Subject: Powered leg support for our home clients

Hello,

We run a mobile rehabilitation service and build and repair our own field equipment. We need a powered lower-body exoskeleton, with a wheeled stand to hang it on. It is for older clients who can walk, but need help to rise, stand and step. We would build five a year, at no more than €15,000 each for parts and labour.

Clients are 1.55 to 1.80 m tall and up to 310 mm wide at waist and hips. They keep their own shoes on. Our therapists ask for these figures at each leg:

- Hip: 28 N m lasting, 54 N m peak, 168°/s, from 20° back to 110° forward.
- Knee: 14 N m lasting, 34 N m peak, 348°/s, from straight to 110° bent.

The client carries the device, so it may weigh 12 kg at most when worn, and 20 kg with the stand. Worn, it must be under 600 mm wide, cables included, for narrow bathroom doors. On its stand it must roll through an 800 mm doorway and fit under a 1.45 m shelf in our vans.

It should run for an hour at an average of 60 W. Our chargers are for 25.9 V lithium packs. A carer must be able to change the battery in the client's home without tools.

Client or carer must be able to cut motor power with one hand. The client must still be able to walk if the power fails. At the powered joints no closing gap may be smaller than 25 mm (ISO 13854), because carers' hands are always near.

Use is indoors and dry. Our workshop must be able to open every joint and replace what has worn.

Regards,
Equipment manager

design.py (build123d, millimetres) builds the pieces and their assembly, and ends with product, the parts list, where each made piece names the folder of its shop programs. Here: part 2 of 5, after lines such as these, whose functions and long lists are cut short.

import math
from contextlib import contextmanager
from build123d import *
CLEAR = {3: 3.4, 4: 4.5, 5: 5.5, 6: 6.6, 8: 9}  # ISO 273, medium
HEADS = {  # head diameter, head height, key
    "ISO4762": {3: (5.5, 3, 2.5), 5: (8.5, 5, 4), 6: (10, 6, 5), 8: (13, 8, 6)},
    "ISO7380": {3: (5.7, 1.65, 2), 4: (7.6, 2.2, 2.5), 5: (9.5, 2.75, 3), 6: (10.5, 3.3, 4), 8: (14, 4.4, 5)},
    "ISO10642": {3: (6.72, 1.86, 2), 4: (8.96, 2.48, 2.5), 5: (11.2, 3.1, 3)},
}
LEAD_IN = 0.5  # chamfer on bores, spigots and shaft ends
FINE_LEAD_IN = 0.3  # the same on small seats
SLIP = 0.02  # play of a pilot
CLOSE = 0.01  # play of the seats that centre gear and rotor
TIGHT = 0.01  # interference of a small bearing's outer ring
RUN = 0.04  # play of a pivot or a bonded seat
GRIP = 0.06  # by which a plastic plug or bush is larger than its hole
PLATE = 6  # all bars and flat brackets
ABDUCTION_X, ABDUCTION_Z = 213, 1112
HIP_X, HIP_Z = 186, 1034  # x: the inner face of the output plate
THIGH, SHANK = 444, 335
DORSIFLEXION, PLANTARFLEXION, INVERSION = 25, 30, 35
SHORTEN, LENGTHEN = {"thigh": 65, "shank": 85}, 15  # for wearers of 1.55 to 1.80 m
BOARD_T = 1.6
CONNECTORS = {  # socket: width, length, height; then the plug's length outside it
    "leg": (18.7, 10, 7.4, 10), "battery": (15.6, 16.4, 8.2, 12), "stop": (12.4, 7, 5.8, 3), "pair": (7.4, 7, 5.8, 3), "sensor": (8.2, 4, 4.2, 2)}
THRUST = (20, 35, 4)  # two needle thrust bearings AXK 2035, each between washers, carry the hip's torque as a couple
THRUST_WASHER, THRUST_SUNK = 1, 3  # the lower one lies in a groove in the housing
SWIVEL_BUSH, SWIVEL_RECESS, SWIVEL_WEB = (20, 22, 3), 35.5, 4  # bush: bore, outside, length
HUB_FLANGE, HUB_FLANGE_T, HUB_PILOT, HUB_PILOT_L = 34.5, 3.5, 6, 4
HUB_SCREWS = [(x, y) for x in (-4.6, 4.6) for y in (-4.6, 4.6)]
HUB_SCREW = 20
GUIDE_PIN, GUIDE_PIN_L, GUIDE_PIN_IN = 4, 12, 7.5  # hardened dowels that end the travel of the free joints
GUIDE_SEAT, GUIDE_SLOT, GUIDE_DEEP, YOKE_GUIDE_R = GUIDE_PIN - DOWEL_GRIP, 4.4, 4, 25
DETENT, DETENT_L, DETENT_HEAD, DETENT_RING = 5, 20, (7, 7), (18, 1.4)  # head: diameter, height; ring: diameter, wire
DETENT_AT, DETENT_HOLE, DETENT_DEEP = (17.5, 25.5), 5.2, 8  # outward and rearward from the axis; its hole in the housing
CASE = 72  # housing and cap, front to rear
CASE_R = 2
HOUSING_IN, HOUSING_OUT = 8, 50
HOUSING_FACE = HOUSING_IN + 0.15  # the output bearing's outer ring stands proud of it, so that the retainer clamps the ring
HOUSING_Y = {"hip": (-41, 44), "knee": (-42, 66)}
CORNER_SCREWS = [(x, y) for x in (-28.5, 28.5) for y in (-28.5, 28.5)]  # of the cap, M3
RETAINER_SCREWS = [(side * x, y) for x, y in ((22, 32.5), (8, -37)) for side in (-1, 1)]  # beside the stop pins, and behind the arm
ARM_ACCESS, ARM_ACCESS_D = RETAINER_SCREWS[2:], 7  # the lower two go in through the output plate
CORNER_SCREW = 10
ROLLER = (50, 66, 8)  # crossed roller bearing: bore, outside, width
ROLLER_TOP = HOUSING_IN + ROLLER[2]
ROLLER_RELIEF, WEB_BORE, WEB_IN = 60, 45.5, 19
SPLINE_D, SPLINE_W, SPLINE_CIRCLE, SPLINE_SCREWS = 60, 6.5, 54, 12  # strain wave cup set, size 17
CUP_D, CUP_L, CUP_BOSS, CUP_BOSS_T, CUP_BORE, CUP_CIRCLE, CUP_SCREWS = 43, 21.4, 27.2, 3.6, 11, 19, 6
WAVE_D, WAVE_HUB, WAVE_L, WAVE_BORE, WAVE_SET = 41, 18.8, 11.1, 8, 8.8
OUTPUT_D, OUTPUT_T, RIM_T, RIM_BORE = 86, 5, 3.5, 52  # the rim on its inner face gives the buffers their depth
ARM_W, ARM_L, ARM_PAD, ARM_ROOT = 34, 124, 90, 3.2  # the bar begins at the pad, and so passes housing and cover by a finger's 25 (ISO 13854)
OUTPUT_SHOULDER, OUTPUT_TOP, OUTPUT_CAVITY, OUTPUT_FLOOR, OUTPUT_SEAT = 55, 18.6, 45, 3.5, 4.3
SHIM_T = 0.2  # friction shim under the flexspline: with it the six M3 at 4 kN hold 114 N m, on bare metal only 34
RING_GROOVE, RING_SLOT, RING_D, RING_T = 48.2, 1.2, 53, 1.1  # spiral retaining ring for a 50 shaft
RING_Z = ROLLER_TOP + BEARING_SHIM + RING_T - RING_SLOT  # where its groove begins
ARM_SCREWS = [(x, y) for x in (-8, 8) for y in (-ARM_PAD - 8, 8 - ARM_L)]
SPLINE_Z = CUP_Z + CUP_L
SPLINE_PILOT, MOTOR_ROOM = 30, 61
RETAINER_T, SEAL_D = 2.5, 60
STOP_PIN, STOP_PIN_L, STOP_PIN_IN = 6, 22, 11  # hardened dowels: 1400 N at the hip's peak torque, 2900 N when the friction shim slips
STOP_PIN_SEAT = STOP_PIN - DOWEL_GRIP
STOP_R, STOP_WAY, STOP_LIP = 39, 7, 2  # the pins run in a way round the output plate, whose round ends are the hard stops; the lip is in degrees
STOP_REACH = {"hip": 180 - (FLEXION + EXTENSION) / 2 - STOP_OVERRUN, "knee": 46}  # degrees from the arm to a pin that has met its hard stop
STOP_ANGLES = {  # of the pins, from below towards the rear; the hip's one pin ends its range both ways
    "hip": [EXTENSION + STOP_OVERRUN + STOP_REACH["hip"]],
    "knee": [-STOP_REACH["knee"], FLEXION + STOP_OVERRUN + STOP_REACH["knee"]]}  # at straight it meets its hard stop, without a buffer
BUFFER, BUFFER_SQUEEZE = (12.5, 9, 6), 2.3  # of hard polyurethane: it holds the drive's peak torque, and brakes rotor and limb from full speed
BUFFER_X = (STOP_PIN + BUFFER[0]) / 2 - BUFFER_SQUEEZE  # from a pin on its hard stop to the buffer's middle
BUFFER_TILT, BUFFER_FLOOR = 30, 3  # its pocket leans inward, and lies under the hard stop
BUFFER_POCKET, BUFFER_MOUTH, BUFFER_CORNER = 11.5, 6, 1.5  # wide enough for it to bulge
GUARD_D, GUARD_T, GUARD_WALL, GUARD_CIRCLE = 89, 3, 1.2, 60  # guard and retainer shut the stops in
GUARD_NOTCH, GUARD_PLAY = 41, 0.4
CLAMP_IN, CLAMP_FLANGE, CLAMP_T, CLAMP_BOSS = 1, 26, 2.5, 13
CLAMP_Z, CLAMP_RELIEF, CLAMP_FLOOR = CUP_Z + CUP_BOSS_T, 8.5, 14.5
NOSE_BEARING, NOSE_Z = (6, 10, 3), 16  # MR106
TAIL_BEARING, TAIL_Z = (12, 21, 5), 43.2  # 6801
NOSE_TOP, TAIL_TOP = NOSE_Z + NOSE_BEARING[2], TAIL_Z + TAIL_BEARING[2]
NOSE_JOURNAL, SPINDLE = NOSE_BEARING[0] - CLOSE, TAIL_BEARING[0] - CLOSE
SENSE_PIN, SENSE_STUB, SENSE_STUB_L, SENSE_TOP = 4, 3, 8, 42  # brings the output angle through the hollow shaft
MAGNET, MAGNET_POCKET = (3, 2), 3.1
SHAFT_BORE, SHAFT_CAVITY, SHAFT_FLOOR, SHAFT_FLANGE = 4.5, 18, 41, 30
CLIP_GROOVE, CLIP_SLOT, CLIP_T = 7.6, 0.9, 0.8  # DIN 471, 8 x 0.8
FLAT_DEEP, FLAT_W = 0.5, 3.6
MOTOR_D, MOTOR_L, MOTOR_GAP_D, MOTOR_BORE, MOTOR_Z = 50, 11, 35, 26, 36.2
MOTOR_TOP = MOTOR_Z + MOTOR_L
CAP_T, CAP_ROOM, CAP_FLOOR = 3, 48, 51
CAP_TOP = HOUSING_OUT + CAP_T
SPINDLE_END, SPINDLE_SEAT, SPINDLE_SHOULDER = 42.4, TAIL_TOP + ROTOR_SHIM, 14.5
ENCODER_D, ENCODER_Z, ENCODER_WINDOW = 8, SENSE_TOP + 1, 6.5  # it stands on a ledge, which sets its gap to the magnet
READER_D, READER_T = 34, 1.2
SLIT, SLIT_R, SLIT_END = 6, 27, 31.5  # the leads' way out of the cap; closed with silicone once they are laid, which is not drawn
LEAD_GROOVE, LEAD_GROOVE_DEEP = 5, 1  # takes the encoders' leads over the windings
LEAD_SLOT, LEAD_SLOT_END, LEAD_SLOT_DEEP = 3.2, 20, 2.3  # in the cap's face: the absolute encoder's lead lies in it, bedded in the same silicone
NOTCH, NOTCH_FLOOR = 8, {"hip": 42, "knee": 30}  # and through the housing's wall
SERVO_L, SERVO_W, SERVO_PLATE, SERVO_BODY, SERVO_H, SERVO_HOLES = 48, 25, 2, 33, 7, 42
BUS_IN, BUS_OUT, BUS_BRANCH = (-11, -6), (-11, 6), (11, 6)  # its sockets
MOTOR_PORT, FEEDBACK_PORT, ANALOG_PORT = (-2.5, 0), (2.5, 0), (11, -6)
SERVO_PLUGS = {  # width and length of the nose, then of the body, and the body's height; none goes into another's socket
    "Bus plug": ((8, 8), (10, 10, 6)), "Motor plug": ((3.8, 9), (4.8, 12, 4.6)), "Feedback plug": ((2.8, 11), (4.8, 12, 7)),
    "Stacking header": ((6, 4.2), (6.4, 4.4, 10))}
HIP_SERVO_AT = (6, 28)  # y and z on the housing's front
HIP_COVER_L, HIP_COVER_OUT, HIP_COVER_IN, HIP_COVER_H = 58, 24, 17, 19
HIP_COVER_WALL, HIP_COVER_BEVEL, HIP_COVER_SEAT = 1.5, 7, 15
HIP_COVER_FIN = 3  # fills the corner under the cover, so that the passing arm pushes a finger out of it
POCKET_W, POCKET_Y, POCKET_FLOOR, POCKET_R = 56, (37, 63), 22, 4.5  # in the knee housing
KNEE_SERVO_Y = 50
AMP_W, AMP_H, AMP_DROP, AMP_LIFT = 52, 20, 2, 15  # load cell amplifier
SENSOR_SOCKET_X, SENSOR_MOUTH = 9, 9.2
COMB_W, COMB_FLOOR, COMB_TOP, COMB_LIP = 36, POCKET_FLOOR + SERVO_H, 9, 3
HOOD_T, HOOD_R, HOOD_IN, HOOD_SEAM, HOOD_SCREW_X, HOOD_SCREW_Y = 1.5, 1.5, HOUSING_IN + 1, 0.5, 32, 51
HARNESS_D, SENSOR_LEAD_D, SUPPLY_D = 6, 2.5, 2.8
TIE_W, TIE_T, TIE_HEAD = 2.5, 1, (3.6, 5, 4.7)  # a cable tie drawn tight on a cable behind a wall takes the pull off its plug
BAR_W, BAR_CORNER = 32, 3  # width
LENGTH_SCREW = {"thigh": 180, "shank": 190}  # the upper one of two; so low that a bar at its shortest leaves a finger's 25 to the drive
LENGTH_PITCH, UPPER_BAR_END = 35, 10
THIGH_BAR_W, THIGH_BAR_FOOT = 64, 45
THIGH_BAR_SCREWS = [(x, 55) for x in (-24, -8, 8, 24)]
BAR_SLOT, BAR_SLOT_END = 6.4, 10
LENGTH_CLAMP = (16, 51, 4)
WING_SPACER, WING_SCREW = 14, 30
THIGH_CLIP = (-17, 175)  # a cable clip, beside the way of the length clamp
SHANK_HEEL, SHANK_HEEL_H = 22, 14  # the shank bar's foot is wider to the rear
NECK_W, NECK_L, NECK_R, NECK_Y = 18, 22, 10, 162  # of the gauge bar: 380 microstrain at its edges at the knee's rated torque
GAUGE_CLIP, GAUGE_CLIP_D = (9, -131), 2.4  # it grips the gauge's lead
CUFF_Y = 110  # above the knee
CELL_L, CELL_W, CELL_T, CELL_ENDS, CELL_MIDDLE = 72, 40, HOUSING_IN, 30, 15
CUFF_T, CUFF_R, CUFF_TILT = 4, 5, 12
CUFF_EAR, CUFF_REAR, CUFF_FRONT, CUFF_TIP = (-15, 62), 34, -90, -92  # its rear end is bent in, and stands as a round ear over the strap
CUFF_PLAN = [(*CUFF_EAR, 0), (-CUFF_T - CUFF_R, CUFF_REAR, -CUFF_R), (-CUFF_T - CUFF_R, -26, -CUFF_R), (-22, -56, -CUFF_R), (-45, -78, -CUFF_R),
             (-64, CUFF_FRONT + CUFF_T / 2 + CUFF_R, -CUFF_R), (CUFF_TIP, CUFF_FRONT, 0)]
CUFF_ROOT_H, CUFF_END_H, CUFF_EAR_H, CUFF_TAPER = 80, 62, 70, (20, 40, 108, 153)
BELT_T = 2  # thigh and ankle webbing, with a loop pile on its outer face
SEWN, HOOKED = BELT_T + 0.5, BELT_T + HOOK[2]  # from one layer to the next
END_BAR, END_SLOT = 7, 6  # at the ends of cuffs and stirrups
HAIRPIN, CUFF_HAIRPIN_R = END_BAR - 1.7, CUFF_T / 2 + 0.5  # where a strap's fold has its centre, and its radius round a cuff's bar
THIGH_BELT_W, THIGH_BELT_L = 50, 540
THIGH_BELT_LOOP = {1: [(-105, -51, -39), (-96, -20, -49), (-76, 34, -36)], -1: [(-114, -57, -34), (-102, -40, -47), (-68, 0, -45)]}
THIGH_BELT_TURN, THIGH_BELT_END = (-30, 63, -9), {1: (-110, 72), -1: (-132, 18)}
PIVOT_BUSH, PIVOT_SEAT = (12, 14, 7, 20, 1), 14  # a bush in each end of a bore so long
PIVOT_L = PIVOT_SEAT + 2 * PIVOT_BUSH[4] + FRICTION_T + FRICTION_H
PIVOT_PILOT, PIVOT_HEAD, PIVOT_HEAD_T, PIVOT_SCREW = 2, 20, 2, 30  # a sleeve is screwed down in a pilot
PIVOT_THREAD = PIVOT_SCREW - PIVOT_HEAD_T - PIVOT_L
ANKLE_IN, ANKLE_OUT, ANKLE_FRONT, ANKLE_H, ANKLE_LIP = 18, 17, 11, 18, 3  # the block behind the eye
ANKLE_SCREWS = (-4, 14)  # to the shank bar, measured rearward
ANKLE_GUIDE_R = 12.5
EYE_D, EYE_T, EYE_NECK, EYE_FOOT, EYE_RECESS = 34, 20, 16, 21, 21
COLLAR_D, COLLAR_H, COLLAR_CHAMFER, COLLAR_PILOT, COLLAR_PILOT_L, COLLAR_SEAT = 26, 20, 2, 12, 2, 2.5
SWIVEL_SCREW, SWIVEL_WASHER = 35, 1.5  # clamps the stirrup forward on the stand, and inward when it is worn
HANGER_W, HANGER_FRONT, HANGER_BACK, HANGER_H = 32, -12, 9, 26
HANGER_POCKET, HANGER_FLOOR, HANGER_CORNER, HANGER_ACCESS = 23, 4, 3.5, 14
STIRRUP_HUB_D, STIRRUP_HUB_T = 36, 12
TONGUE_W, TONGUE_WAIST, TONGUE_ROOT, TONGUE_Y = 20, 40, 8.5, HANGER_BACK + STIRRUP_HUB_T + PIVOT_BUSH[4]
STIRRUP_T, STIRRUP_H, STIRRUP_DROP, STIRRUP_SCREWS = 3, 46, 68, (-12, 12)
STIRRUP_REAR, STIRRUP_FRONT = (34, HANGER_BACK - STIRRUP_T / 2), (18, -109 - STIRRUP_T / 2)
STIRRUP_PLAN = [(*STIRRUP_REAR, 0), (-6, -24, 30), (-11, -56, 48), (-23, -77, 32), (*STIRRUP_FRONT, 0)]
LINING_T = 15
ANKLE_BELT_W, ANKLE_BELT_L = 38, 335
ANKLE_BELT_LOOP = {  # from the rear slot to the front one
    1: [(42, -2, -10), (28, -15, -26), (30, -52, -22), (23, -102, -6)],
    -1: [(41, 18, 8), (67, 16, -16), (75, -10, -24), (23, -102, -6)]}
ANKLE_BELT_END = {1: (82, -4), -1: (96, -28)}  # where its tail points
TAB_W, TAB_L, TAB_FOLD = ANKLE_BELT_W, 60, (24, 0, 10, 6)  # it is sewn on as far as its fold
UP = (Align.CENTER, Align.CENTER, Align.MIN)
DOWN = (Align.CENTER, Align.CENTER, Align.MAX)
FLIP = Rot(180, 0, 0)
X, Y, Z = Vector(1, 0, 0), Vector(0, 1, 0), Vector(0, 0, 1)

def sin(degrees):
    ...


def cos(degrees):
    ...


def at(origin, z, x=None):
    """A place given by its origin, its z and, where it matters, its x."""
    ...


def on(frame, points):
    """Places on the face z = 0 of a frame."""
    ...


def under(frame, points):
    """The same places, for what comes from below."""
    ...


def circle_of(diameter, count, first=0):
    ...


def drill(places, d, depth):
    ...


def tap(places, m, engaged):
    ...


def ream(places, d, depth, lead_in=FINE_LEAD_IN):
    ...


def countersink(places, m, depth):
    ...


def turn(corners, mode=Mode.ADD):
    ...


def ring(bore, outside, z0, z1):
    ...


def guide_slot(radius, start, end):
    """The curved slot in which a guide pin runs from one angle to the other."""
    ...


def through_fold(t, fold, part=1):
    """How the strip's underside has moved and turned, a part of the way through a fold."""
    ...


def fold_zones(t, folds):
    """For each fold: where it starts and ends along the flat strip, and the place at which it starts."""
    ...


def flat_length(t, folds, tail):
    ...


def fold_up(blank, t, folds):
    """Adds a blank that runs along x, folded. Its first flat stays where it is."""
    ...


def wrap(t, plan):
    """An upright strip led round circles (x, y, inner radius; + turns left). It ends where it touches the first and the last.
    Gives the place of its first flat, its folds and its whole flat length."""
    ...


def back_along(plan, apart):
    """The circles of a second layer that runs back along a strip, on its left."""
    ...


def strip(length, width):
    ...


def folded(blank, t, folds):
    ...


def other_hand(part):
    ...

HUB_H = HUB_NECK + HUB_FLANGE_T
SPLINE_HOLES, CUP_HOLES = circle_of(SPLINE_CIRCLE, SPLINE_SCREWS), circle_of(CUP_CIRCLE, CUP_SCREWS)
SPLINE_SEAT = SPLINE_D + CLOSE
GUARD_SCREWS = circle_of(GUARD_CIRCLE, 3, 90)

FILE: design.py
SWIVEL_SEAT = at((0, HOUSING_Y["hip"][1], ABDUCTION_X - HIP_X), (0, 1, 0), (1, 0, 0))
SWIVEL_PINS = on(SWIVEL_SEAT, circle_of(2 * YOKE_GUIDE_R, 2))
HOUSING_DETENTS = on(SWIVEL_SEAT, [(side * DETENT_AT[1], -DETENT_AT[0]) for side in (1, -1)])
SERVO_SCREWS = circle_of(SERVO_HOLES, 2)
HIP_SERVO_SEATS = [at((side * CASE / 2, *HIP_SERVO_AT), (side, 0, 0), (0, 1, 0)) for side in (-1, 1)]
KNEE_SERVO_SEAT = Pos(0, KNEE_SERVO_Y, POCKET_FLOOR)
HOOD_SCREWS = [(-HOOD_SCREW_X, HOOD_SCREW_Y), (HOOD_SCREW_X, HOOD_SCREW_Y)]
SCREWED_IN = {"retainer": CORNER_SCREW - RETAINER_T, "cap": CORNER_SCREW - CAP_T, "hub": HUB_SCREW - HUB_H,
              "hip cover": 20 - HIP_COVER_SEAT, "hood": 8 - HOOD_T}
STEP_Z = HOUSING_IN + PLATE  # the thigh bar lies in a step of the knee housing


def from_below(r, angle):
    return r * sin(angle), -r * cos(angle)


def stop_points(joint, side):
    return [from_below(STOP_R, side * angle) for angle in STOP_ANGLES[joint]]


def stop_holes(joint):
    """For the left leg and for the right."""
    return stop_points(joint, 1) + stop_points(joint, -1)


def buffer_seat(joint, end):
    """On the floor of the pocket at +x (end 1) or at -x, in the middle of a pin that has met the hard stop. Its x runs along the buffer."""
    reach = STOP_REACH[joint]
    return at((*from_below(STOP_R, end * reach), BUFFER_FLOOR), -Z, (-end * cos(reach - BUFFER_TILT), -sin(reach - BUFFER_TILT), 0))


def buffer_pocket(joint, end):
    root, half = BUFFER_X + BUFFER[0] / 2, end * BUFFER_POCKET / 2
    with BuildSketch() as pocket:
        Polygon((-STOP_PIN, half), (root, half), (root, -half), (BUFFER_MOUTH, -half), (BUFFER_MOUTH, -2 * half), (-STOP_PIN, -2 * half), align=None)
        fillet(pocket.vertices().group_by(Axis.X)[-1], BUFFER_CORNER)
    return buffer_seat(joint, end) * pocket.sketch


def housing_outline(joint):
    low, high = HOUSING_Y[joint]
    with BuildSketch(Plane.XY.offset(HOUSING_FACE)) as outline:
        with Locations((0, (low + high) / 2)):
            RectangleRounded(CASE, high - low, CASE_R)
    return outline.sketch


def housing_body(joint):
    """What both housings have: the block, its stepped bore and the holes round it."""
    inner, outer = Pos(0, 0, HOUSING_FACE), Pos(0, 0, HOUSING_OUT)
    extrude(housing_outline(joint), HOUSING_OUT - HOUSING_FACE)
    drill([outer], WEB_BORE, HOUSING_OUT - HOUSING_FACE)
    ream([inner * FLIP], ROLLER[1], ROLLER_TOP - HOUSING_FACE, LEAD_IN)
    drill([inner * FLIP], ROLLER_RELIEF, WEB_IN - HOUSING_FACE)
    ream([outer], MOTOR_ROOM, HOUSING_OUT - SPLINE_PILOT, LEAD_IN)
    drill([outer], SPLINE_SEAT, HOUSING_OUT - SPLINE_Z)
    drill(on(Pos(0, 0, SPLINE_Z), SPLINE_HOLES), 3, SPLINE_Z - WEB_IN)
    tap(under(inner, RETAINER_SCREWS), 3, SCREWED_IN["retainer"])
    tap(on(outer, CORNER_SCREWS), 3, SCREWED_IN["cap"])
    ream(under(inner, stop_holes(joint)), STOP_PIN_SEAT, STOP_PIN_IN)


def make_hip_housing():
    with BuildPart() as housing:
        housing_body("hip")
        with Locations((0, 0, NOTCH_FLOOR["hip"])):  # front and rear alike, so that it serves either hip
            Box(CASE, NOTCH, HOUSING_OUT, align=UP, mode=Mode.SUBTRACT)
        tap([place for seat in HIP_SERVO_SEATS for place in on(seat, SERVO_SCREWS)], 3, SCREWED_IN["hip cover"])
        with BuildSketch(Plane(SWIVEL_SEAT)):  # groove for the lower thrust bearing
            Circle(SWIVEL_RECESS / 2)
            Circle((THRUST[0] - RUN) / 2, mode=Mode.SUBTRACT)
        extrude(amount=-THRUST_SUNK, mode=Mode.SUBTRACT)
        ream([SWIVEL_SEAT], HUB_PILOT, HUB_PILOT_L + 1)
        tap(on(SWIVEL_SEAT, HUB_SCREWS), 4, SCREWED_IN["hub"])
        ream(SWIVEL_PINS, GUIDE_SEAT, GUIDE_PIN_IN)
        ream(HOUSING_DETENTS, DETENT_HOLE, DETENT_DEEP, LEAD_IN)
    return housing.part


def servo_pocket():
    """Room for the servo drive and the amplifier."""
    with BuildSketch(Plane.XY.offset(POCKET_FLOOR)) as pocket:
        with Locations((0, sum(POCKET_Y) / 2)):
            RectangleRounded(POCKET_W, POCKET_Y[1] - POCKET_Y[0], POCKET_R)
    return pocket.sketch


def make_knee_housing():
    top, start = HOUSING_Y["knee"][1], (Align.CENTER, Align.MIN, Align.MIN)
    with BuildPart() as housing:
        housing_body("knee")
        with Locations((0, THIGH_BAR_FOOT, HOUSING_IN)):
            Box(CASE, top, PLATE, align=start, mode=Mode.SUBTRACT)
        extrude(servo_pocket(), HOUSING_OUT, mode=Mode.SUBTRACT)
        with Locations((0, 0, NOTCH_FLOOR["knee"])):
            Box(NOTCH, KNEE_SERVO_Y, HOUSING_OUT, align=start, mode=Mode.SUBTRACT)
        with Locations((0, KNEE_SERVO_Y, COMB_FLOOR)):
            Box(COMB_W, top, HOUSING_OUT, align=start, mode=Mode.SUBTRACT)
        drill(on(Pos(0, 0, POCKET_FLOOR), THIGH_BAR_SCREWS), 5, POCKET_FLOOR - STEP_Z)
        drill(on(KNEE_SERVO_SEAT, SERVO_SCREWS), 3, POCKET_FLOOR - STEP_Z)
        tap(on(Pos(0, 0, HOUSING_OUT), HOOD_SCREWS), 3, SCREWED_IN["hood"])
    return housing.part


def output_disc(joint):
    """Full round between its two hard stops, and cut back where the pins run."""
    reach = STOP_REACH[joint]
    seat = reach + math.degrees((STOP_WAY - STOP_PIN) / 2 / STOP_R)
    with BuildSketch() as disc:
        Polygon((0, 0), *[from_below(OUTPUT_D, n * (reach - STOP_LIP) / 2) for n in range(-2, 3)], align=None)
        Circle(STOP_R)
        Circle(OUTPUT_D / 2, mode=Mode.INTERSECT)
        with BuildLine() as way:
            CenterArc((0, 0), STOP_R, seat - 90, 360 - 2 * seat)
        SlotArc(way.line.edge(), STOP_WAY, mode=Mode.SUBTRACT)
    return disc.sketch


def output_outline(joint):
    with BuildSketch() as outline:
        add(output_disc(joint))
        Rectangle(ARM_W, ARM_L, align=(Align.CENTER, Align.MAX))
        fillet(outline.vertices().group_by(Axis.Y)[0], BAR_CORNER)
        fillet(outline.vertices().filter_by(lambda v: abs(abs(v.X) - ARM_W / 2) < 0.01 and v.Y > -OUTPUT_D / 2), ARM_ROOT)
    return outline.sketch


def output_plate(joint):
    with BuildPart() as plate:
        extrude(output_outline(joint), HOUSING_IN, dir=Z)
        extrude(output_disc(joint), RIM_T, dir=-Z)
        drill([Location()], RIM_BORE, RIM_T)
        for end in (-1, 1):
            extrude(buffer_pocket(joint, end), BUFFER_FLOOR + RIM_T, dir=-Z, mode=Mode.SUBTRACT)
        with Locations((0, -ARM_PAD, OUTPUT_T)):  # leaves the pad that the upper bar lies on
            Box(GUARD_D, 2 * ARM_L, HOUSING_IN, align=(Align.CENTER, Align.MIN, Align.MIN), mode=Mode.SUBTRACT)
        turn([(0, OUTPUT_T), (OUTPUT_SHOULDER, OUTPUT_T), (OUTPUT_SHOULDER, HOUSING_IN, LEAD_IN), (ROLLER[0], HOUSING_IN),
              (ROLLER[0], RING_Z), (RING_GROOVE, RING_Z), (RING_GROOVE, RING_Z + RING_SLOT),
              (ROLLER[0], RING_Z + RING_SLOT), (ROLLER[0], OUTPUT_TOP, LEAD_IN), (0, OUTPUT_TOP)])
        turn([(0, OUTPUT_SEAT), (CUP_BOSS, OUTPUT_SEAT), (CUP_BOSS, OUTPUT_FLOOR), (OUTPUT_CAVITY, OUTPUT_FLOOR),
              (OUTPUT_CAVITY, OUTPUT_TOP), (0, OUTPUT_TOP)], Mode.SUBTRACT)  # room for the flexspline's cup
        ream([Pos(0, 0, OUTPUT_SEAT)], CUP_BORE, OUTPUT_SEAT)
        drill(on(Pos(0, 0, OUTPUT_SEAT), CUP_HOLES), 3, OUTPUT_SEAT)
        drill(on(Pos(0, 0, HOUSING_IN), ARM_SCREWS), 5, HOUSING_IN)
        drill(on(Pos(0, 0, OUTPUT_T), GUARD_SCREWS), 3, OUTPUT_T + RIM_T)
        drill(on(Pos(0, 0, OUTPUT_T), ARM_ACCESS), ARM_ACCESS_D, OUTPUT_T + RIM_T)
    return plate.part


def make_hip_output_plate():
    return output_plate("hip")


def make_knee_output_plate():
    return output_plate("knee")


def make_stop_guard():
    """Turns with the output plate, and closes the buffers' pockets. Its skirt runs close to the retainer, and is open only where the arm fills it."""
    inside, skirt = GUARD_D - 2 * GUARD_WALL, RIM_T + OUTPUT_T
    with BuildPart() as guard:
        turn([(0, -GUARD_T), (GUARD_D, -GUARD_T, 1.5), (GUARD_D, skirt), (inside, skirt), (inside, 0), (0, 0)])
        with Locations((0, 0, RIM_T - GUARD_PLAY)):
            Box(GUARD_NOTCH, GUARD_D, skirt, align=(Align.CENTER, Align.MAX, Align.MIN), mode=Mode.SUBTRACT)
        countersink(under(Pos(0, 0, -GUARD_T), GUARD_SCREWS), 3, GUARD_T)
    return guard.part


RETAINER_HOLES, RETAINER_HOLE = stop_holes("hip") + stop_holes("knee"), STOP_PIN + 0.4


def make_bearing_retainer():
    with BuildPart() as retainer:
        ring(SEAL_D, GUARD_D, 0, RETAINER_T)
        drill(on(Pos(0, 0, RETAINER_T), RETAINER_HOLES), RETAINER_HOLE, RETAINER_T)
        countersink(under(Location(), RETAINER_SCREWS), 3, RETAINER_T)
    return retainer.part


CLAMP_PILOT = CUP_BORE - CLOSE
CLAMP_OUTSIDE = [(SENSE_STUB, CLAMP_IN), (CLAMP_PILOT, CLAMP_IN, LEAD_IN), (CLAMP_PILOT, CLAMP_Z), (CLAMP_FLANGE, CLAMP_Z, FINE_LEAD_IN),
                 (CLAMP_FLANGE, CLAMP_Z + CLAMP_T), (CLAMP_BOSS, CLAMP_Z + CLAMP_T), (CLAMP_BOSS, NOSE_TOP, FINE_LEAD_IN)]
CLAMP_INSIDE = [(NOSE_BEARING[1] - TIGHT, NOSE_TOP, FINE_LEAD_IN), (NOSE_BEARING[1] - TIGHT, NOSE_Z), (CLAMP_RELIEF, NOSE_Z),
                (CLAMP_RELIEF, CLAMP_FLOOR), (SENSE_STUB, CLAMP_FLOOR)]


def make_flexspline_clamp():
    with BuildPart() as clamp:
        turn(CLAMP_OUTSIDE + CLAMP_INSIDE)
        drill(on(Pos(0, 0, CLAMP_Z + CLAMP_T), CUP_HOLES), CLEAR[3], CLAMP_T)
    return clamp.part


SENSE_FOOT, MAGNET_Z = CLAMP_FLOOR - SENSE_STUB_L, SENSE_TOP - MAGNET[1]
SENSE_OUTLINE = [(0, SENSE_FOOT), (SENSE_STUB - SLIP, SENSE_FOOT, FINE_LEAD_IN), (SENSE_STUB - SLIP, CLAMP_FLOOR), (SENSE_PIN, CLAMP_FLOOR),
                 (SENSE_PIN, SENSE_TOP), (MAGNET_POCKET, SENSE_TOP), (MAGNET_POCKET, MAGNET_Z), (0, MAGNET_Z)]


def make_sense_pin():
    """Its shoulder stops on the clamp, and the magnet lies in its tip. Austenitic steel leaves the field alone."""
    with BuildPart() as pin:
        turn(SENSE_OUTLINE)
    return pin.part


WAVE_SEAT = WAVE_BORE - CLOSE
SHAFT_SHOULDER, SET_SCREW_Z = SPLINE_Z + WAVE_L, SPLINE_Z + WAVE_SET
SHAFT_OUTSIDE = [
    (SHAFT_BORE, NOSE_Z, FINE_LEAD_IN), (NOSE_JOURNAL, NOSE_Z, FINE_LEAD_IN), (NOSE_JOURNAL, NOSE_TOP), (WAVE_SEAT, NOSE_TOP, FINE_LEAD_IN),
    (WAVE_SEAT, SHAFT_SHOULDER), (MOTOR_BORE - RUN, SHAFT_SHOULDER, LEAD_IN), (MOTOR_BORE - RUN, MOTOR_TOP),
    (SHAFT_FLANGE, MOTOR_TOP), (SHAFT_FLANGE, TAIL_TOP)]
SHAFT_INSIDE = [(TAIL_BEARING[1] - TIGHT, TAIL_TOP, FINE_LEAD_IN), (TAIL_BEARING[1] - TIGHT, TAIL_Z), (SHAFT_CAVITY, TAIL_Z),
                (SHAFT_CAVITY, SHAFT_FLOOR), (SHAFT_BORE, SHAFT_FLOOR)]
SET_SCREW_WAYS = [(1, 0, 0), (0, -1, 0)]
SHAFT_FLATS = [at(Vector(way) * (WAVE_BORE / 2 - FLAT_DEEP) + (0, 0, SET_SCREW_Z), way, (0, 0, 1)) for way in SET_SCREW_WAYS]


def make_rotor_shaft():
    with BuildPart() as shaft:
        turn(SHAFT_OUTSIDE + SHAFT_INSIDE)
        turn([(CLIP_GROOVE, SPLINE_Z - CLIP_SLOT), (WAVE_BORE, SPLINE_Z - CLIP_SLOT), (WAVE_BORE, SPLINE_Z), (CLIP_GROOVE, SPLINE_Z)], Mode.SUBTRACT)
        with Locations(*SHAFT_FLATS):  # the wave generator's set screws bear here
            Box(FLAT_W, WAVE_BORE, 2 * FLAT_DEEP, align=UP, mode=Mode.SUBTRACT)
    return shaft.part


CAP_SPIGOT, CAP_BORE = MOTOR_ROOM - CLOSE, MOTOR_D + RUN


def cap_slit():
    """The leads leave at +x."""
    with BuildSketch(Plane.XY.offset(CAP_FLOOR)) as slit:
        SlotCenterPoint((SLIT_R, 0), (SLIT_END, 0), SLIT)
    return slit.sketch


def cap_groove():
    with BuildSketch(Plane.XY.offset(CAP_FLOOR)) as groove:
        SlotCenterPoint((SLIT_R - 6.5, 0), (READER_D / 2 - 1, 0), LEAD_GROOVE)
    return groove.sketch


def cap_slot():
    with BuildSketch(Plane.XY.offset(CAP_TOP)) as slot:
        SlotCenterPoint((LEAD_SLOT_END / 2, 0), (0, 0), LEAD_SLOT)
    return slot.sketch


def make_motor_cap():
    with BuildPart() as cap:
        with BuildSketch(Plane.XY.offset(HOUSING_OUT)):
            RectangleRounded(CASE, CASE, CASE_R)
        extrude(amount=CAP_T)
        drill([Pos(0, 0, CAP_FLOOR)], CAP_ROOM, CAP_FLOOR - HOUSING_OUT)
        turn([(CAP_ROOM, HOUSING_OUT), (CAP_SPIGOT, HOUSING_OUT), (CAP_SPIGOT, MOTOR_Z, LEAD_IN), (CAP_BORE, MOTOR_Z, LEAD_IN),
              (CAP_BORE, MOTOR_TOP), (CAP_ROOM, MOTOR_TOP)])  # the stator is bonded in this spigot
        turn([(0, CAP_FLOOR), (SPINDLE_SHOULDER, CAP_FLOOR), (SPINDLE_SHOULDER, SPINDLE_SEAT), (SPINDLE, SPINDLE_SEAT),
              (SPINDLE, SPINDLE_END, FINE_LEAD_IN), (0, SPINDLE_END)])  # the tail bearing runs on this spindle
        extrude(cap_slit(), -CAP_FLOOR, mode=Mode.SUBTRACT)
        extrude(cap_groove(), LEAD_GROOVE_DEEP, mode=Mode.SUBTRACT)
        ream([Pos(0, 0, CAP_TOP)], ENCODER_D, CAP_TOP - ENCODER_Z)
        drill([Pos(0, 0, CAP_TOP)], ENCODER_WINDOW, CAP_TOP - SPINDLE_END)
        extrude(cap_slot(), -LEAD_SLOT_DEEP, mode=Mode.SUBTRACT)
        countersink(on(Pos(0, 0, CAP_TOP), CORNER_SCREWS), 3, CAP_T)
    return cap.part


# ---------------------------------------------------------------- covers of the servo drives
SERVO_PORTS = {BUS_IN: "Bus plug", BUS_OUT: "Bus plug", BUS_BRANCH: "Bus plug", MOTOR_PORT: "Motor plug", FEEDBACK_PORT: "Feedback plug",
               ANALOG_PORT: "Stacking header"}
PLUG_SIDE, WIRE_H = SERVO_PLUGS["Bus plug"][1][0] / 2, SERVO_H + SERVO_PLUGS["Bus plug"][1][2] / 2  # where a harness leaves its plug's side
HIP_TIE_X = (TIE_HEAD[2] - HIP_COVER_L) / 2 + HIP_COVER_WALL


def make_left_hip_cover():
    """x is up, y towards the wearer, z to the front."""
    half, wall = HIP_COVER_L / 2, HIP_COVER_WALL
    with BuildPart() as cover:
        with BuildSketch() as outline:
            Polygon((-half, -HIP_COVER_OUT), (half, -HIP_COVER_OUT), (half, HIP_COVER_IN), (-half, HIP_COVER_IN), align=None)
            chamfer(outline.vertices().group_by(Axis.X)[-1], HIP_COVER_BEVEL)
            fillet(outline.vertices(), 3)
        extrude(amount=HIP_COVER_H)
        chamfer(cover.edges().group_by(Axis.Z)[-1], 1)
        with BuildSketch():
            offset(outline.sketch, -wall)
        extrude(amount=HIP_COVER_H - wall, mode=Mode.SUBTRACT)
        with BuildSketch(Plane.XZ.offset(-HIP_COVER_IN)):  # the fin, down to the housing's corner
            foot = HOUSING_Y["hip"][0] + CASE_R - HIP_SERVO_AT[0]
            Polygon((foot, 0), (wall - half, 0), (wall - half, HIP_COVER_H - 1), (-half, HIP_COVER_H - 1), (foot, wall), align=None)
        extrude(amount=HIP_COVER_FIN, dir=-Y)
        with Locations(*on(Pos(0, 0, SERVO_PLATE), SERVO_SCREWS)):
            Cylinder(3, HIP_COVER_H - SERVO_PLATE - wall, align=UP)  # slim where the harnesses pass
        with Locations(*on(Pos(0, 0, HIP_COVER_H - wall), SERVO_SCREWS)):
            Cylinder(4.3, HIP_COVER_H - HIP_COVER_SEAT - 0.4, align=DOWN)
        drill(on(Pos(0, 0, HIP_COVER_H), SERVO_SCREWS), 6, HIP_COVER_H - HIP_COVER_SEAT)
        drill(on(Pos(0, 0, HIP_COVER_SEAT), SERVO_SCREWS), CLEAR[3], HIP_COVER_SEAT)
        with BuildSketch(Plane.XY.offset(HIP_COVER_H)):  # window over the bus plug
            with Locations((BUS_IN[0] - 1, BUS_IN[1] - 5)):
                RectangleRounded(13, 15, 1)
        extrude(amount=-wall, mode=Mode.SUBTRACT)
        for _, y in (BUS_IN, BUS_OUT):  # the harnesses leave downward
            with BuildSketch(Plane.YZ.offset(-half)):
                with Locations((y, 0)):
                    SlotCenterToCenter(2 * WIRE_H, HARNESS_D + 0.4, rotation=90)
            extrude(amount=wall, mode=Mode.SUBTRACT)
    return cover.part


def make_right_hip_cover():
    return other_hand(make_left_hip_cover())


HOOD_FOLDS = [(HOUSING_OUT - HOOD_R - HOOD_IN, 0, -90, HOOD_R), (CASE, 0, -90, HOOD_R)]
HOOD_L = flat_length(HOOD_T, HOOD_FOLDS, HOOD_FOLDS[0][0])
HOOD_START = at((-CASE / 2 - HOOD_R, 0, HOOD_IN), (-1, 0, 0), (0, 0, 1))
HOOD_SEATS = [HOOD_START.inverse() * place for place in on(Pos(0, 0, HOUSING_OUT + HOOD_T), HOOD_SCREWS)]


def hood_blank():
    """It lies round the top of the knee housing; its lower edge is the seam across the box's front."""
    low, high = CASE / 2 + HOOD_SEAM, HOUSING_Y["knee"][1]
    with BuildSketch() as blank:
        with Locations((HOOD_L / 2, (low + high) / 2)):
            RectangleRounded(HOOD_L, high - low, HOOD_T)
    return blank.sketch


def make_knee_hood():
    with BuildPart() as hood:
        fold_up(hood_blank(), HOOD_T, HOOD_FOLDS)
        drill(HOOD_SEATS, CLEAR[3], HOOD_T)
    return hood.part


AMP_Y, AMP_Z = KNEE_SERVO_Y - AMP_DROP, POCKET_FLOOR + SERVO_PLATE + AMP_LIFT
AMP_SCREWS = [(x, AMP_DROP) for x, _ in SERVO_SCREWS]
SENSOR_PORTS = [Pos(side * SENSOR_SOCKET_X, SENSOR_MOUTH) * Rot(0, 0, 90) for side in (-1, 1)]
SENSOR_WIRE_Z = AMP_Z + BOARD_T + CONNECTORS["sensor"][2] / 2


def make_amplifier_board():
    with BuildPart() as board:
        with BuildSketch():
            RectangleRounded(AMP_W, AMP_H, 3)
        extrude(amount=BOARD_T)
        drill(on(Pos(0, 0, BOARD_T), AMP_SCREWS), 3.2, BOARD_T)
    return board.part


COMB_TIE_Y = HOUSING_Y["knee"][1] + COMB_TOP / 2
COMB_WAYS = [  # x and z of each cable, its diameter, and the face of the comb towards which its slot is open
    *[(x, POCKET_FLOOR + WIRE_H, HARNESS_D, COMB_FLOOR) for x, _ in (BUS_IN, BUS_BRANCH)],
    *[(side * SENSOR_SOCKET_X, SENSOR_WIRE_Z, SENSOR_LEAD_D, HOUSING_OUT) for side in (-1, 1)]]

def make_cable_comb():
    """Slides into the notch in the top of the knee housing. Each cable has a slot in it, with a pocket for its tie."""
    wall_in, wall_out, play = POCKET_Y[1], HOUSING_Y["knee"][1], 0.15
    with BuildPart() as comb:
        with BuildSketch(Plane.XY.offset(COMB_FLOOR)):
            with Locations((0, (wall_in + wall_out) / 2)):
                Rectangle(COMB_W - 2 * play, wall_out - wall_in + 2 * play)
            with Locations((0, COMB_TIE_Y)):
                RectangleRounded(COMB_W + 2 * COMB_LIP, COMB_TOP - 2 * play, 1.5)
            with Locations((0, wall_in - play)):
                Rectangle(COMB_W + 2 * COMB_LIP, 1.5, align=(Align.CENTER, Align.MAX))
        extrude(amount=HOUSING_OUT - COMB_FLOOR)
        for wider, long in ((0.2, 4 * COMB_TOP), (2 * TIE_T + 1, TIE_HEAD[2] + 0.5)):
            with BuildSketch(Plane.XZ.offset(-COMB_TIE_Y)):
                for x, z, d, mouth in COMB_WAYS:
                    with Locations((x, mouth)):
                        SlotCenterToCenter(2 * abs(z - mouth), d + wider, rotation=90)
            extrude(amount=long / 2, both=True, mode=Mode.SUBTRACT)
    return comb.part


# ================================================================ leg bars
def length_screws(link):
    return [(0, -LENGTH_SCREW[link] - n * LENGTH_PITCH) for n in (0, 1)]


def length_slot(link):
    """Where the slot of a lower bar begins and ends, above the joint at the bar's foot."""
    upper = {"thigh": THIGH, "shank": SHANK}[link] - LENGTH_SCREW[link]
    return upper - LENGTH_PITCH - SHORTEN[link], upper + LENGTHEN


def cut_length_slot(link):
    low, high = length_slot(link)
    with BuildSketch() as slot:
        with Locations((0, (low + high) / 2)):
            SlotOverall(high - low + 6, BAR_SLOT, rotation=90)  # its ends stop the two M6 screws
    extrude(slot.sketch, PLATE, mode=Mode.SUBTRACT)


def upper_bar_body(link):
    """What both upper bars have: the strip, and its holes for the output plate and the length clamp."""
    end = LENGTH_SCREW[link] + LENGTH_PITCH + UPPER_BAR_END
    with BuildSketch() as outline:
        with Locations((0, -(ARM_PAD + end) / 2)):
            RectangleRounded(BAR_W, end - ARM_PAD, BAR_CORNER)
    extrude(outline.sketch, PLATE)
    countersink(on(Pos(0, 0, PLATE), ARM_SCREWS), 5, PLATE)
    drill(on(Pos(0, 0, PLATE), length_screws(link)), 6, PLATE)


def make_upper_bar():
    with BuildPart() as bar:
        upper_bar_body("thigh")
    return bar.part


GAUGE_CLIP_HOLES = {side: (side * GAUGE_CLIP[0], GAUGE_CLIP[1]) for side in (1, -1)}


def make_gauge_bar():
    """The shank's upper bar. All of the knee's push passes through its neck, above the length clamp."""
    with BuildPart() as bar:
        upper_bar_body("shank")
        with BuildSketch():
            with Locations(*[(side * (NECK_W + BAR_W) / 2, -NECK_Y) for side in (-1, 1)]):
                RectangleRounded(BAR_W, NECK_L + 2 * NECK_R, NECK_R)
        extrude(amount=PLATE, mode=Mode.SUBTRACT)
        fillet(bar.edges().filter_by(Axis.Z).filter_by(lambda edge: NECK_L / 2 + 1 < abs(edge.center().Y + NECK_Y) < NECK_L / 2 + NECK_R), BAR_CORNER)
        drill(on(Pos(0, 0, PLATE), GAUGE_CLIP_HOLES.values()), 4, PLATE)
    return bar.part


CELL_SCREWS = [(0, CUFF_Y - CELL_ENDS), (0, CUFF_Y + CELL_ENDS)]
THIGH_CLIP_HOLES = [(side * THIGH_CLIP[0], THIGH_CLIP[1]) for side in (1, -1)]


def make_thigh_bar():
    top = length_slot("thigh")[1] + BAR_SLOT_END
    with BuildPart() as bar:
        with BuildSketch():
            with Locations((0, (THIGH_BAR_FOOT + top) / 2)):
                RectangleRounded(THIGH_BAR_W, top - THIGH_BAR_FOOT, BAR_CORNER)
        extrude(amount=PLATE)
        cut_length_slot("thigh")
        countersink(under(Location(), THIGH_BAR_SCREWS), 5, PLATE)
        drill(on(Pos(0, 0, PLATE), CELL_SCREWS), CLEAR[5], PLATE)
        drill(on(Pos(0, 0, PLATE), THIGH_CLIP_HOLES), 4, PLATE)
    return bar.part


SHANK_SCREWS = [(x, 0) for x in ANKLE_SCREWS]


def make_shank_bar():
    """x is to the rear on both legs. Its top is round, to keep its distance from the knee box."""
    half, foot, top = BAR_W / 2, -ANKLE_H / 2, length_slot("shank")[1] + BAR_SLOT_END - BAR_W / 2
    with BuildPart() as bar:
        with BuildSketch() as outline:
            Polygon((-half, foot), (SHANK_HEEL, foot), (SHANK_HEEL, SHANK_HEEL_H), (half, SHANK_HEEL_H + half), (half, top), (-half, top), align=None)
            fillet(outline.vertices().filter_by(lambda v: v.Y < top - 1), BAR_CORNER)
            with Locations((0, top)):
                Circle(half)
        extrude(amount=PLATE)
        cut_length_slot("shank")
        drill(on(Pos(0, 0, PLATE), SHANK_SCREWS), CLEAR[5], PLATE)
    return bar.part


def make_length_clamp():
    with BuildPart() as clamp:
        with BuildSketch():
            RectangleRounded(*LENGTH_CLAMP[:2], BAR_CORNER)
            with GridLocations(0, LENGTH_PITCH, 1, 2):
                Circle(CLEAR[6] / 2, mode=Mode.SUBTRACT)
        extrude(amount=LENGTH_CLAMP[2])
    return clamp.part


# ================================================================ thigh cuff
CUFF_START, CUFF_FOLDS, CUFF_L = wrap(CUFF_T, CUFF_PLAN)


def end_slots(length, strap):
    with Locations((END_BAR + END_SLOT / 2, 0), (length - END_BAR - END_SLOT / 2, 0)):
        RectangleRounded(END_SLOT, strap + 2, 1, mode=Mode.SUBTRACT)


def cuff_blank():
    edge = list(zip((0, *CUFF_TAPER, CUFF_L), (CUFF_EAR_H, CUFF_EAR_H, CUFF_ROOT_H, CUFF_ROOT_H, CUFF_END_H, CUFF_END_H)))
    cell = fold_zones(CUFF_T, CUFF_FOLDS)[0][1] + CUFF_REAR
    with BuildSketch() as blank:
        Polygon(*[(x, -h / 2) for x, h in edge], *[(x, h / 2) for x, h in reversed(edge)], align=None)
        fillet(blank.vertices(), 8)
        end_slots(CUFF_L, THIGH_BELT_W)
        with Locations(*[(cell - y * sin(CUFF_TILT), y * cos(CUFF_TILT)) for y in (-CELL_MIDDLE, CELL_MIDDLE)]):
            Circle(CLEAR[5] / 2, mode=Mode.SUBTRACT)
    return blank.sketch


def make_left_thigh_cuff():
    return folded(cuff_blank(), CUFF_T, CUFF_FOLDS)


def make_right_thigh_cuff():
    return other_hand(make_left_thigh_cuff())


def thigh_belt(side):
    """Sewn to itself round the cuff's front bar; then round the thigh, through the rear slot, and back over itself."""
    loop, bar = [*THIGH_BELT_LOOP[side], THIGH_BELT_TURN], (CUFF_START * Pos(HAIRPIN, 0, CUFF_T / 2)).position
    start, folds, _ = wrap(BELT_T, [*back_along(loop[:2], -SEWN), (CUFF_TIP + HAIRPIN, CUFF_FRONT, -CUFF_HAIRPIN_R), *loop,
                                    (bar.X, bar.Y, CUFF_HAIRPIN_R), *back_along(loop[-2:], HOOKED), (*THIGH_BELT_END[side], 0)])
    return start, folds, THIGH_BELT_L


def run_ends(way):
    """The place at the end of each straight run of a strap."""
    start, folds, length = way
    zones = fold_zones(BELT_T, folds)
    _, end, last = zones[-1]
    return [start * frame for _, _, frame in zones] + [start * last * through_fold(BELT_T, folds[-1]) * Pos(length - end, 0, 0)]


def place_along(way, distance):
    """The place on a straight run of a strap, so far from its start."""
    ends = [start for start, _, _ in fold_zones(BELT_T, way[1])] + [way[2]]
    return next(place * Pos(distance - end, 0, 0) for end, place in zip(ends, run_ends(way)) if end >= distance)


def belt(way, width):
    _, folds, length = way
    return folded(strip(length, width), BELT_T, folds)


def make_left_thigh_strap():
    return belt(thigh_belt(1), THIGH_BELT_W)


def make_right_thigh_strap():
    return belt(thigh_belt(-1), THIGH_BELT_W)


# ================================================================ ankle and stirrup
PIVOT_OUTLINE = [
    (CLEAR[6], -PIVOT_PILOT), (PIVOT_BUSH[0] - SLIP, -PIVOT_PILOT, FINE_LEAD_IN), (PIVOT_BUSH[0] - SLIP, PIVOT_L), (PIVOT_HEAD, PIVOT_L),
    (PIVOT_HEAD, PIVOT_L + PIVOT_HEAD_T, LEAD_IN), (CLEAR[6], PIVOT_L + PIVOT_HEAD_T)]


def make_pivot_sleeve():
    with BuildPart() as sleeve:
        turn(PIVOT_OUTLINE)
    return sleeve.part


def pivot_holes(seat):
    """The pilot of a pivot's sleeve, and the hole for the guide pin beside it."""
    ream([seat], PIVOT_BUSH[0], PIVOT_PILOT)
    ream([seat * Pos(ANKLE_GUIDE_R, 0)], GUIDE_SEAT, GUIDE_PIN_IN)


# The block's x is outward and its z forward; turned over, it serves the other leg.
ANKLE_SEAT, ANKLE_SCREW_IN = Pos(0, 0, ANKLE_FRONT), 12 - PLATE
ANKLE_BAR_SEATS = [at((-ANKLE_IN, 0, -y), (-1, 0, 0)) for y in ANKLE_SCREWS]


def ankle_block_outline():
    inner, rear = -ANKLE_IN - ANKLE_LIP, -SHANK_HEEL - ANKLE_LIP
    with BuildSketch(Plane.XZ) as outline:
        Polygon((inner, rear), (ANKLE_OUT, rear), (ANKLE_OUT, ANKLE_FRONT), (inner, ANKLE_FRONT), align=None)
        chamfer(outline.vertices().group_by(Axis.X)[-1].sort_by(Axis.Y)[0], ANKLE_OUT)
    return outline.sketch


def make_ankle_block():
    with BuildPart() as block:
        extrude(ankle_block_outline(), ANKLE_H / 2, both=True)
        with Locations((-ANKLE_IN, 0, -SHANK_HEEL)):  # leaves the lip that lies against the bar's rear edge
            Box(ANKLE_LIP, ANKLE_H, SHANK_HEEL + ANKLE_FRONT, align=(Align.MAX, Align.CENTER, Align.MIN), mode=Mode.SUBTRACT)
        pivot_holes(ANKLE_SEAT)
        tap([ANKLE_SEAT], 6, PIVOT_THREAD)
        tap(ANKLE_BAR_SEATS, 5, ANKLE_SCREW_IN)
    return block.part


EYE_SEAT, SWIVEL_THREAD = at((0, -EYE_FOOT, EYE_T / 2), (0, -1, 0)), SWIVEL_SCREW - SWIVEL_WASHER - PLATE - COLLAR_H


def eye_slots():
    """One for each leg."""
    return [guide_slot(ANKLE_GUIDE_R, middle - INVERSION, middle + INVERSION) for middle in (0, 180)]


def make_ankle_eye():
    """z is forward, y up."""
    with BuildPart() as eye:
        with BuildSketch() as outline:
            Circle(EYE_D / 2)
            Rectangle(EYE_NECK, EYE_FOOT, align=(Align.CENTER, Align.MAX))
            fillet(outline.vertices().filter_by(lambda v: -EYE_FOOT + 1 < v.Y < -1), 4.5)
        extrude(amount=EYE_T)
        drill([Pos(0, 0, EYE_T)], EYE_RECESS, EYE_T - PIVOT_SEAT)
        ream([FLIP, Pos(0, 0, PIVOT_SEAT)], PIVOT_BUSH[1], PIVOT_SEAT)
        for slot in eye_slots():
            extrude(slot, GUIDE_DEEP, mode=Mode.SUBTRACT)
        tap([EYE_SEAT], 6, SWIVEL_THREAD)
    return eye.part


COLLAR_OUTLINE = [
    (CLEAR[6], -COLLAR_PILOT_L), (COLLAR_PILOT - RUN, -COLLAR_PILOT_L, LEAD_IN), (COLLAR_PILOT - RUN, 0), (COLLAR_D, 0, LEAD_IN),
    (COLLAR_D, COLLAR_H, COLLAR_CHAMFER), (CLEAR[6], COLLAR_H)]


def make_swivel_collar():
    with BuildPart() as collar:
        turn(COLLAR_OUTLINE)
    return collar.part


TONGUE_SEATS = [at((0, TONGUE_Y, -STIRRUP_DROP), (0, -1, 0), (1, 0, 0)), at((0, TONGUE_Y + PIVOT_SEAT, -STIRRUP_DROP), (0, 1, 0), (1, 0, 0))]


def hanger_window():
    """Room for the swivel screw's head and its washer."""
    with BuildSketch(Plane.XZ.offset(-HANGER_BACK)) as window:
        with Locations((0, -PLATE)):
            RectangleRounded(HANGER_POCKET, HANGER_H - PLATE - HANGER_FLOOR, HANGER_CORNER, align=(Align.CENTER, Align.MAX))
    return window.sketch


def tongue_slots():
    """One for each leg."""
    return [TONGUE_SEATS[0] * guide_slot(ANKLE_GUIDE_R, *ends) for ends in ((-PLANTARFLEXION, DORSIFLEXION), (180 - DORSIFLEXION, 180 + PLANTARFLEXION))]


def make_stirrup_hanger():
    flank = [(HANGER_W / 2, 0), (HANGER_W / 2, -HANGER_H), (TONGUE_W / 2, -TONGUE_WAIST), (TONGUE_W / 2, -STIRRUP_DROP)]
    with BuildPart() as hanger:
        with BuildSketch(Plane.XZ.offset(-TONGUE_Y)) as tongue:
            Polygon(*[(-x, z) for x, z in flank], *reversed(flank), align=None)
            with Locations((0, -STIRRUP_DROP)):
                Circle(EYE_D / 2)
            fillet(tongue.vertices().filter_by(lambda v: abs(abs(v.X) - TONGUE_W / 2) < 0.1), TONGUE_ROOT)
        extrude(amount=-PIVOT_SEAT)
        with BuildSketch(Plane.XZ.offset(-TONGUE_Y)):  # the frame round the swivel screw
            Rectangle(HANGER_W, HANGER_H, align=(Align.CENTER, Align.MAX))
        extrude(amount=TONGUE_Y - HANGER_FRONT)
        extrude(hanger_window(), HANGER_BACK - HANGER_FRONT, mode=Mode.SUBTRACT)
        ream([Location()], COLLAR_PILOT, COLLAR_SEAT)
        drill([Location()], CLEAR[6], PLATE)
        drill([Pos(0, 0, HANGER_FLOOR - HANGER_H)], HANGER_ACCESS, HANGER_FLOOR)  # the screw and its key go in here
        ream(TONGUE_SEATS, PIVOT_BUSH[1], PIVOT_SEAT)
        for slot in tongue_slots():
            extrude(slot, -GUIDE_DEEP, mode=Mode.SUBTRACT)
    return hanger.part


STIRRUP_HUB_SEAT, STIRRUP_HUB_SCREWS = Pos(0, 0, STIRRUP_HUB_T), [(0, z) for z in STIRRUP_SCREWS]


def make_stirrup_hub():
    """The stirrup is screwed to its face z = 0."""
    with BuildPart() as hub:
        Cylinder(STIRRUP_HUB_D / 2, STIRRUP_HUB_T, align=UP)
        pivot_holes(STIRRUP_HUB_SEAT)
        drill([STIRRUP_HUB_SEAT], 6, STIRRUP_HUB_T)
        drill(on(STIRRUP_HUB_SEAT, STIRRUP_HUB_SCREWS), 5, STIRRUP_HUB_T)
    return hub.part


STIRRUP_START, STIRRUP_FOLDS, STIRRUP_L = wrap(STIRRUP_T, STIRRUP_PLAN)


def stirrup_blank():
    with BuildSketch() as blank:
        RectangleRounded(STIRRUP_L, STIRRUP_H, 4, align=(Align.MIN, Align.CENTER))
        end_slots(STIRRUP_L, ANKLE_BELT_W)
        with Locations(*[(STIRRUP_REAR[0], z) for z in STIRRUP_SCREWS]):
            Circle(CLEAR[5] / 2, mode=Mode.SUBTRACT)
    return blank.sketch


def make_stirrup():
    return folded(stirrup_blank(), STIRRUP_T, STIRRUP_FOLDS)


# The lining follows the inside of the stirrup from its first curve to just beyond its last.
LINING_FOLDS = [(run if n else 0, 0, angle, r - LINING_T) for n, (run, _, angle, r) in enumerate(STIRRUP_FOLDS)]
LINING_L = flat_length(LINING_T, LINING_FOLDS, 12)


def make_stirrup_lining():
    return folded(strip(LINING_L, STIRRUP_H), LINING_T, LINING_FOLDS)


def ankle_belt(side):
    """Sewn to itself round the stirrup's rear bar; then round the ankle, through the front slot, and back over itself."""
    (xf, yf), (xr, yr), loop = STIRRUP_FRONT, STIRRUP_REAR, ANKLE_BELT_LOOP[side]
    lapped = loop[-2:] if side == 1 else loop[-1:]
    start, folds, _ = wrap(BELT_T, [*back_along(loop[:2], -SEWN), (xr - HAIRPIN, yr, -BELT_T), *loop,
                                    (xf - HAIRPIN, yf, BELT_T), *back_along(lapped, HOOKED), (*ANKLE_BELT_END[side], 0)])
    return start, folds, ANKLE_BELT_L


def make_left_ankle_strap():
    return belt(ankle_belt(1), ANKLE_BELT_W)


def make_right_ankle_strap():
    return belt(ankle_belt(-1), ANKLE_BELT_W)


def make_pull_tab():
    return folded(strip(TAB_L, TAB_W), BELT_T, [TAB_FOLD])


# ================================================================ bought parts, drawn simply to their catalogue sizes
def key_socket(top, key, deep):
    with BuildSketch(Plane.XY.offset(top)) as socket:
        RegularPolygon(key / 2, 6, major_radius=False)
    extrude(socket.sketch, -deep, mode=Mode.SUBTRACT)


def make_screw(name):
    standard, size = name.split(" M")
    m, length = map(int, size.split("x"))
    head, high, key = HEADS[standard][m]
    shank = [(m, -length, 0.1 * m), (0, -length)]
    with BuildPart() as screw:
        if standard == "ISO10642":
            turn([(0, 0), (head, 0), (m, -high), *shank])
        else:
            crown = [(head, high, 0.1 * high)] if standard == "ISO4762" else [(0.42 * head, high), (0.75 * head, 0.7 * high), (head, 0.15 * high)]
            turn([(0, high), *crown, (head, 0), (m, 0), *shank])
        key_socket(0 if standard == "ISO10642" else high, key, 0.6 * high)
    return screw.part


def make_low_head_screw():
    with BuildPart() as screw:
        turn([(0, 1.5), (9, 1.5, 0.3), (9, 0), (5, 0), (5, -16, 0.5), (0, -16)])
        key_socket(1.5, 3, 2)
    return screw.part


def make_set_screw():
    with BuildPart() as screw:
        turn([(0, 0), (3, 0), (3, -5, 0.35), (0, -5)])
        key_socket(0, 1.5, 2)
    return screw.part


def make_wing_screw():
    with BuildPart() as screw:
        turn([(0, 8), (11, 8), (13, 0), (6, 0), (6, -WING_SCREW, 0.6), (0, -WING_SCREW)])
        with BuildSketch(Plane.XZ):
            Polygon((3, 1.5), (14.5, 7.5), (7, 15), (2, 7.5), align=None)
            with Locations((11, 11.5)):
                Circle(5.5)
            mirror(about=Plane.YZ)
        extrude(amount=1.5, both=True)
    return screw.part


def make_locknut():
    with BuildPart() as nut:
        with BuildSketch():
            RegularPolygon(6.5, 6, major_radius=False)
        extrude(amount=6.8)
        turn([(0, 6.8), (12.2, 6.8), (12.2, 9.2, 0.9), (0, 9.2)])
        Hole(4)
    return nut.part


def make_sleeve(bore, outside, length):
    with BuildPart() as sleeve:
        ring(bore, outside, 0, length)
    return sleeve.part


def make_block(wide, long, high):
    with BuildPart() as block:
        Box(wide, long, high, align=UP)
    return block.part


def make_dowel(d, length, chamfer_size=0.3):
    with BuildPart() as dowel:
        turn([(0, 0), (d, 0, chamfer_size), (d, length, chamfer_size), (0, length)])
    return dowel.part


def make_detent_pin():
    """Its ring lies level, towards +x."""
    (head, high), (ring_d, wire) = DETENT_HEAD, DETENT_RING
    with BuildPart() as pin:
        turn([(0, high), (head, high, LEAD_IN), (head, 0), (DETENT - RUN, 0), (DETENT - RUN, -DETENT_L, LEAD_IN), (0, -DETENT_L)])
        with Locations((ring_d / 2, 0, high - 2 * wire)):
            Torus(ring_d / 2, wire / 2)
    return pin.part


def make_bush(bore, outside, length, flange, t):
    with BuildPart() as bush:
        turn([(bore + RUN, t, 0.3), (flange, t), (flange, 0), (outside + GRIP, 0), (outside + GRIP, t - length, 0.4), (bore + RUN, t - length)])
    return bush.part


def make_wave_washer(bore, outside, t, high):
    def edge(d):
        return Edge.make_spline([(x, y, (high - t) / 2 * (1 + cos(30 * n))) for n, (x, y) in enumerate(circle_of(d, 36))], periodic=True)

    with BuildPart() as washer:
        extrude(Face.make_surface_from_curves(edge(bore), edge(outside)), amount=t, dir=(0, 0, 1))
    return washer.part


def make_circlip(groove, outside, t, gap):
    with BuildPart() as clip:
        ring(groove, outside, 0, t)
        Box(gap, outside, 3 * t, align=(Align.CENTER, Align.MAX, Align.CENTER), mode=Mode.SUBTRACT)
    return clip.part


def make_ball_bearing_ring(size, which):
    bore, outside, width = size
    parting, middle, groove = bore + 0.32 * (outside - bore), width / 2, (outside - bore) / 12
    with BuildPart() as race:
        if which == "inner":
            turn([(bore, 0, 0.15), (parting, 0), (parting, middle - groove), (parting - 2 * groove, middle), (parting, middle + groove),
                  (parting, width), (bore, width, 0.15)])
        else:  # with its shields, and the row of balls as one ridge
            shield, track = outside - 0.3 * (outside - bore), parting + 0.1
            turn([(track, 0.3), (shield, 0.3), (shield, 0), (outside, 0, 0.2), (outside, width, 0.2), (shield, width), (shield, width - 0.3),
                  (track, width - 0.3), (track, middle + groove), (track - 2 * groove, middle), (track, middle - groove)])
    return race.part


def make_roller_bearing_ring(which):
    bore, outside, width = ROLLER
    pitch, roller, middle = (bore + outside) / 2 - 0.5, 2.5, width / 2
    with BuildPart() as race:
        if which == "inner":  # with the row of crossed rollers as one ridge
            turn([(bore, 0, 0.4), (pitch, 0), (pitch, middle - roller), (pitch + 2 * roller, middle), (pitch, middle + roller),
                  (pitch, width), (bore, width, 0.4)])
        else:
            track = pitch + 0.3
            turn([(track, 0), (outside, 0, 0.4), (outside, width, 0.4), (track, width), (track, middle + roller),
                  (track + 2 * roller, middle), (track, middle - roller)])
    return race.part


def make_thrust_cage():
    """The needle cage, on the washer that turns with the yoke."""
    bore, outside, high = THRUST
    with BuildPart() as cage:
        turn([(bore + RUN, 0), (outside, 0), (outside, THRUST_WASHER), (outside - 2, THRUST_WASHER), (outside - 2, high - THRUST_WASHER),
              (bore + RUN, high - THRUST_WASHER)])
    return cage.part


def make_lip_seal():
    lip, rim = OUTPUT_SHOULDER - 0.6, SEAL_D + 0.4  # as moulded: tight on the shoulder and in the retainer
    with BuildPart() as seal:
        turn([(rim, 0.2), (rim, 2.3), (rim - 2.4, 2.3), (rim - 2.4, 1), (lip + 1.6, 1), (lip, 1.8), (lip, 1.1), (lip + 1.4, 0.2)])
    return seal.part


def make_circular_spline():
    with BuildPart() as spline:  # its fine teeth are drawn as a smooth face
        turn([(CUP_D + 0.3, 0), (SPLINE_D, 0, 0.6), (SPLINE_D, SPLINE_W, 0.6), (CUP_D + 0.3, SPLINE_W)])
        drill(on(Pos(0, 0, SPLINE_W), SPLINE_HOLES), 3.5, SPLINE_W)
    return spline.part


def make_flexspline():
    with BuildPart() as cup:
        turn([(CUP_BORE, 0), (CUP_BOSS, 0), (CUP_BOSS, 0.3), (CUP_D - 0.5, 0.3, 1.8), (CUP_D - 0.5, CUP_L - 0.5), (CUP_D, CUP_L),
              (CUP_D, CUP_L + SPLINE_W), (CUP_D - 1.5, CUP_L + SPLINE_W), (CUP_D - 1.5, 0.8, 1.5), (CUP_BOSS, 0.8),
              (CUP_BOSS, CUP_BOSS_T), (CUP_BORE, CUP_BOSS_T)])
        drill(on(Pos(0, 0, CUP_BOSS_T), CUP_HOLES), 3.5, CUP_BOSS_T)
    return cup.part


def make_friction_shim():
    with BuildPart() as shim:
        ring(CUP_BORE + 0.2, CUP_BOSS, 0, SHIM_T)
        drill(on(Pos(0, 0, SHIM_T), CUP_HOLES), 3.5, SHIM_T)
    return shim.part
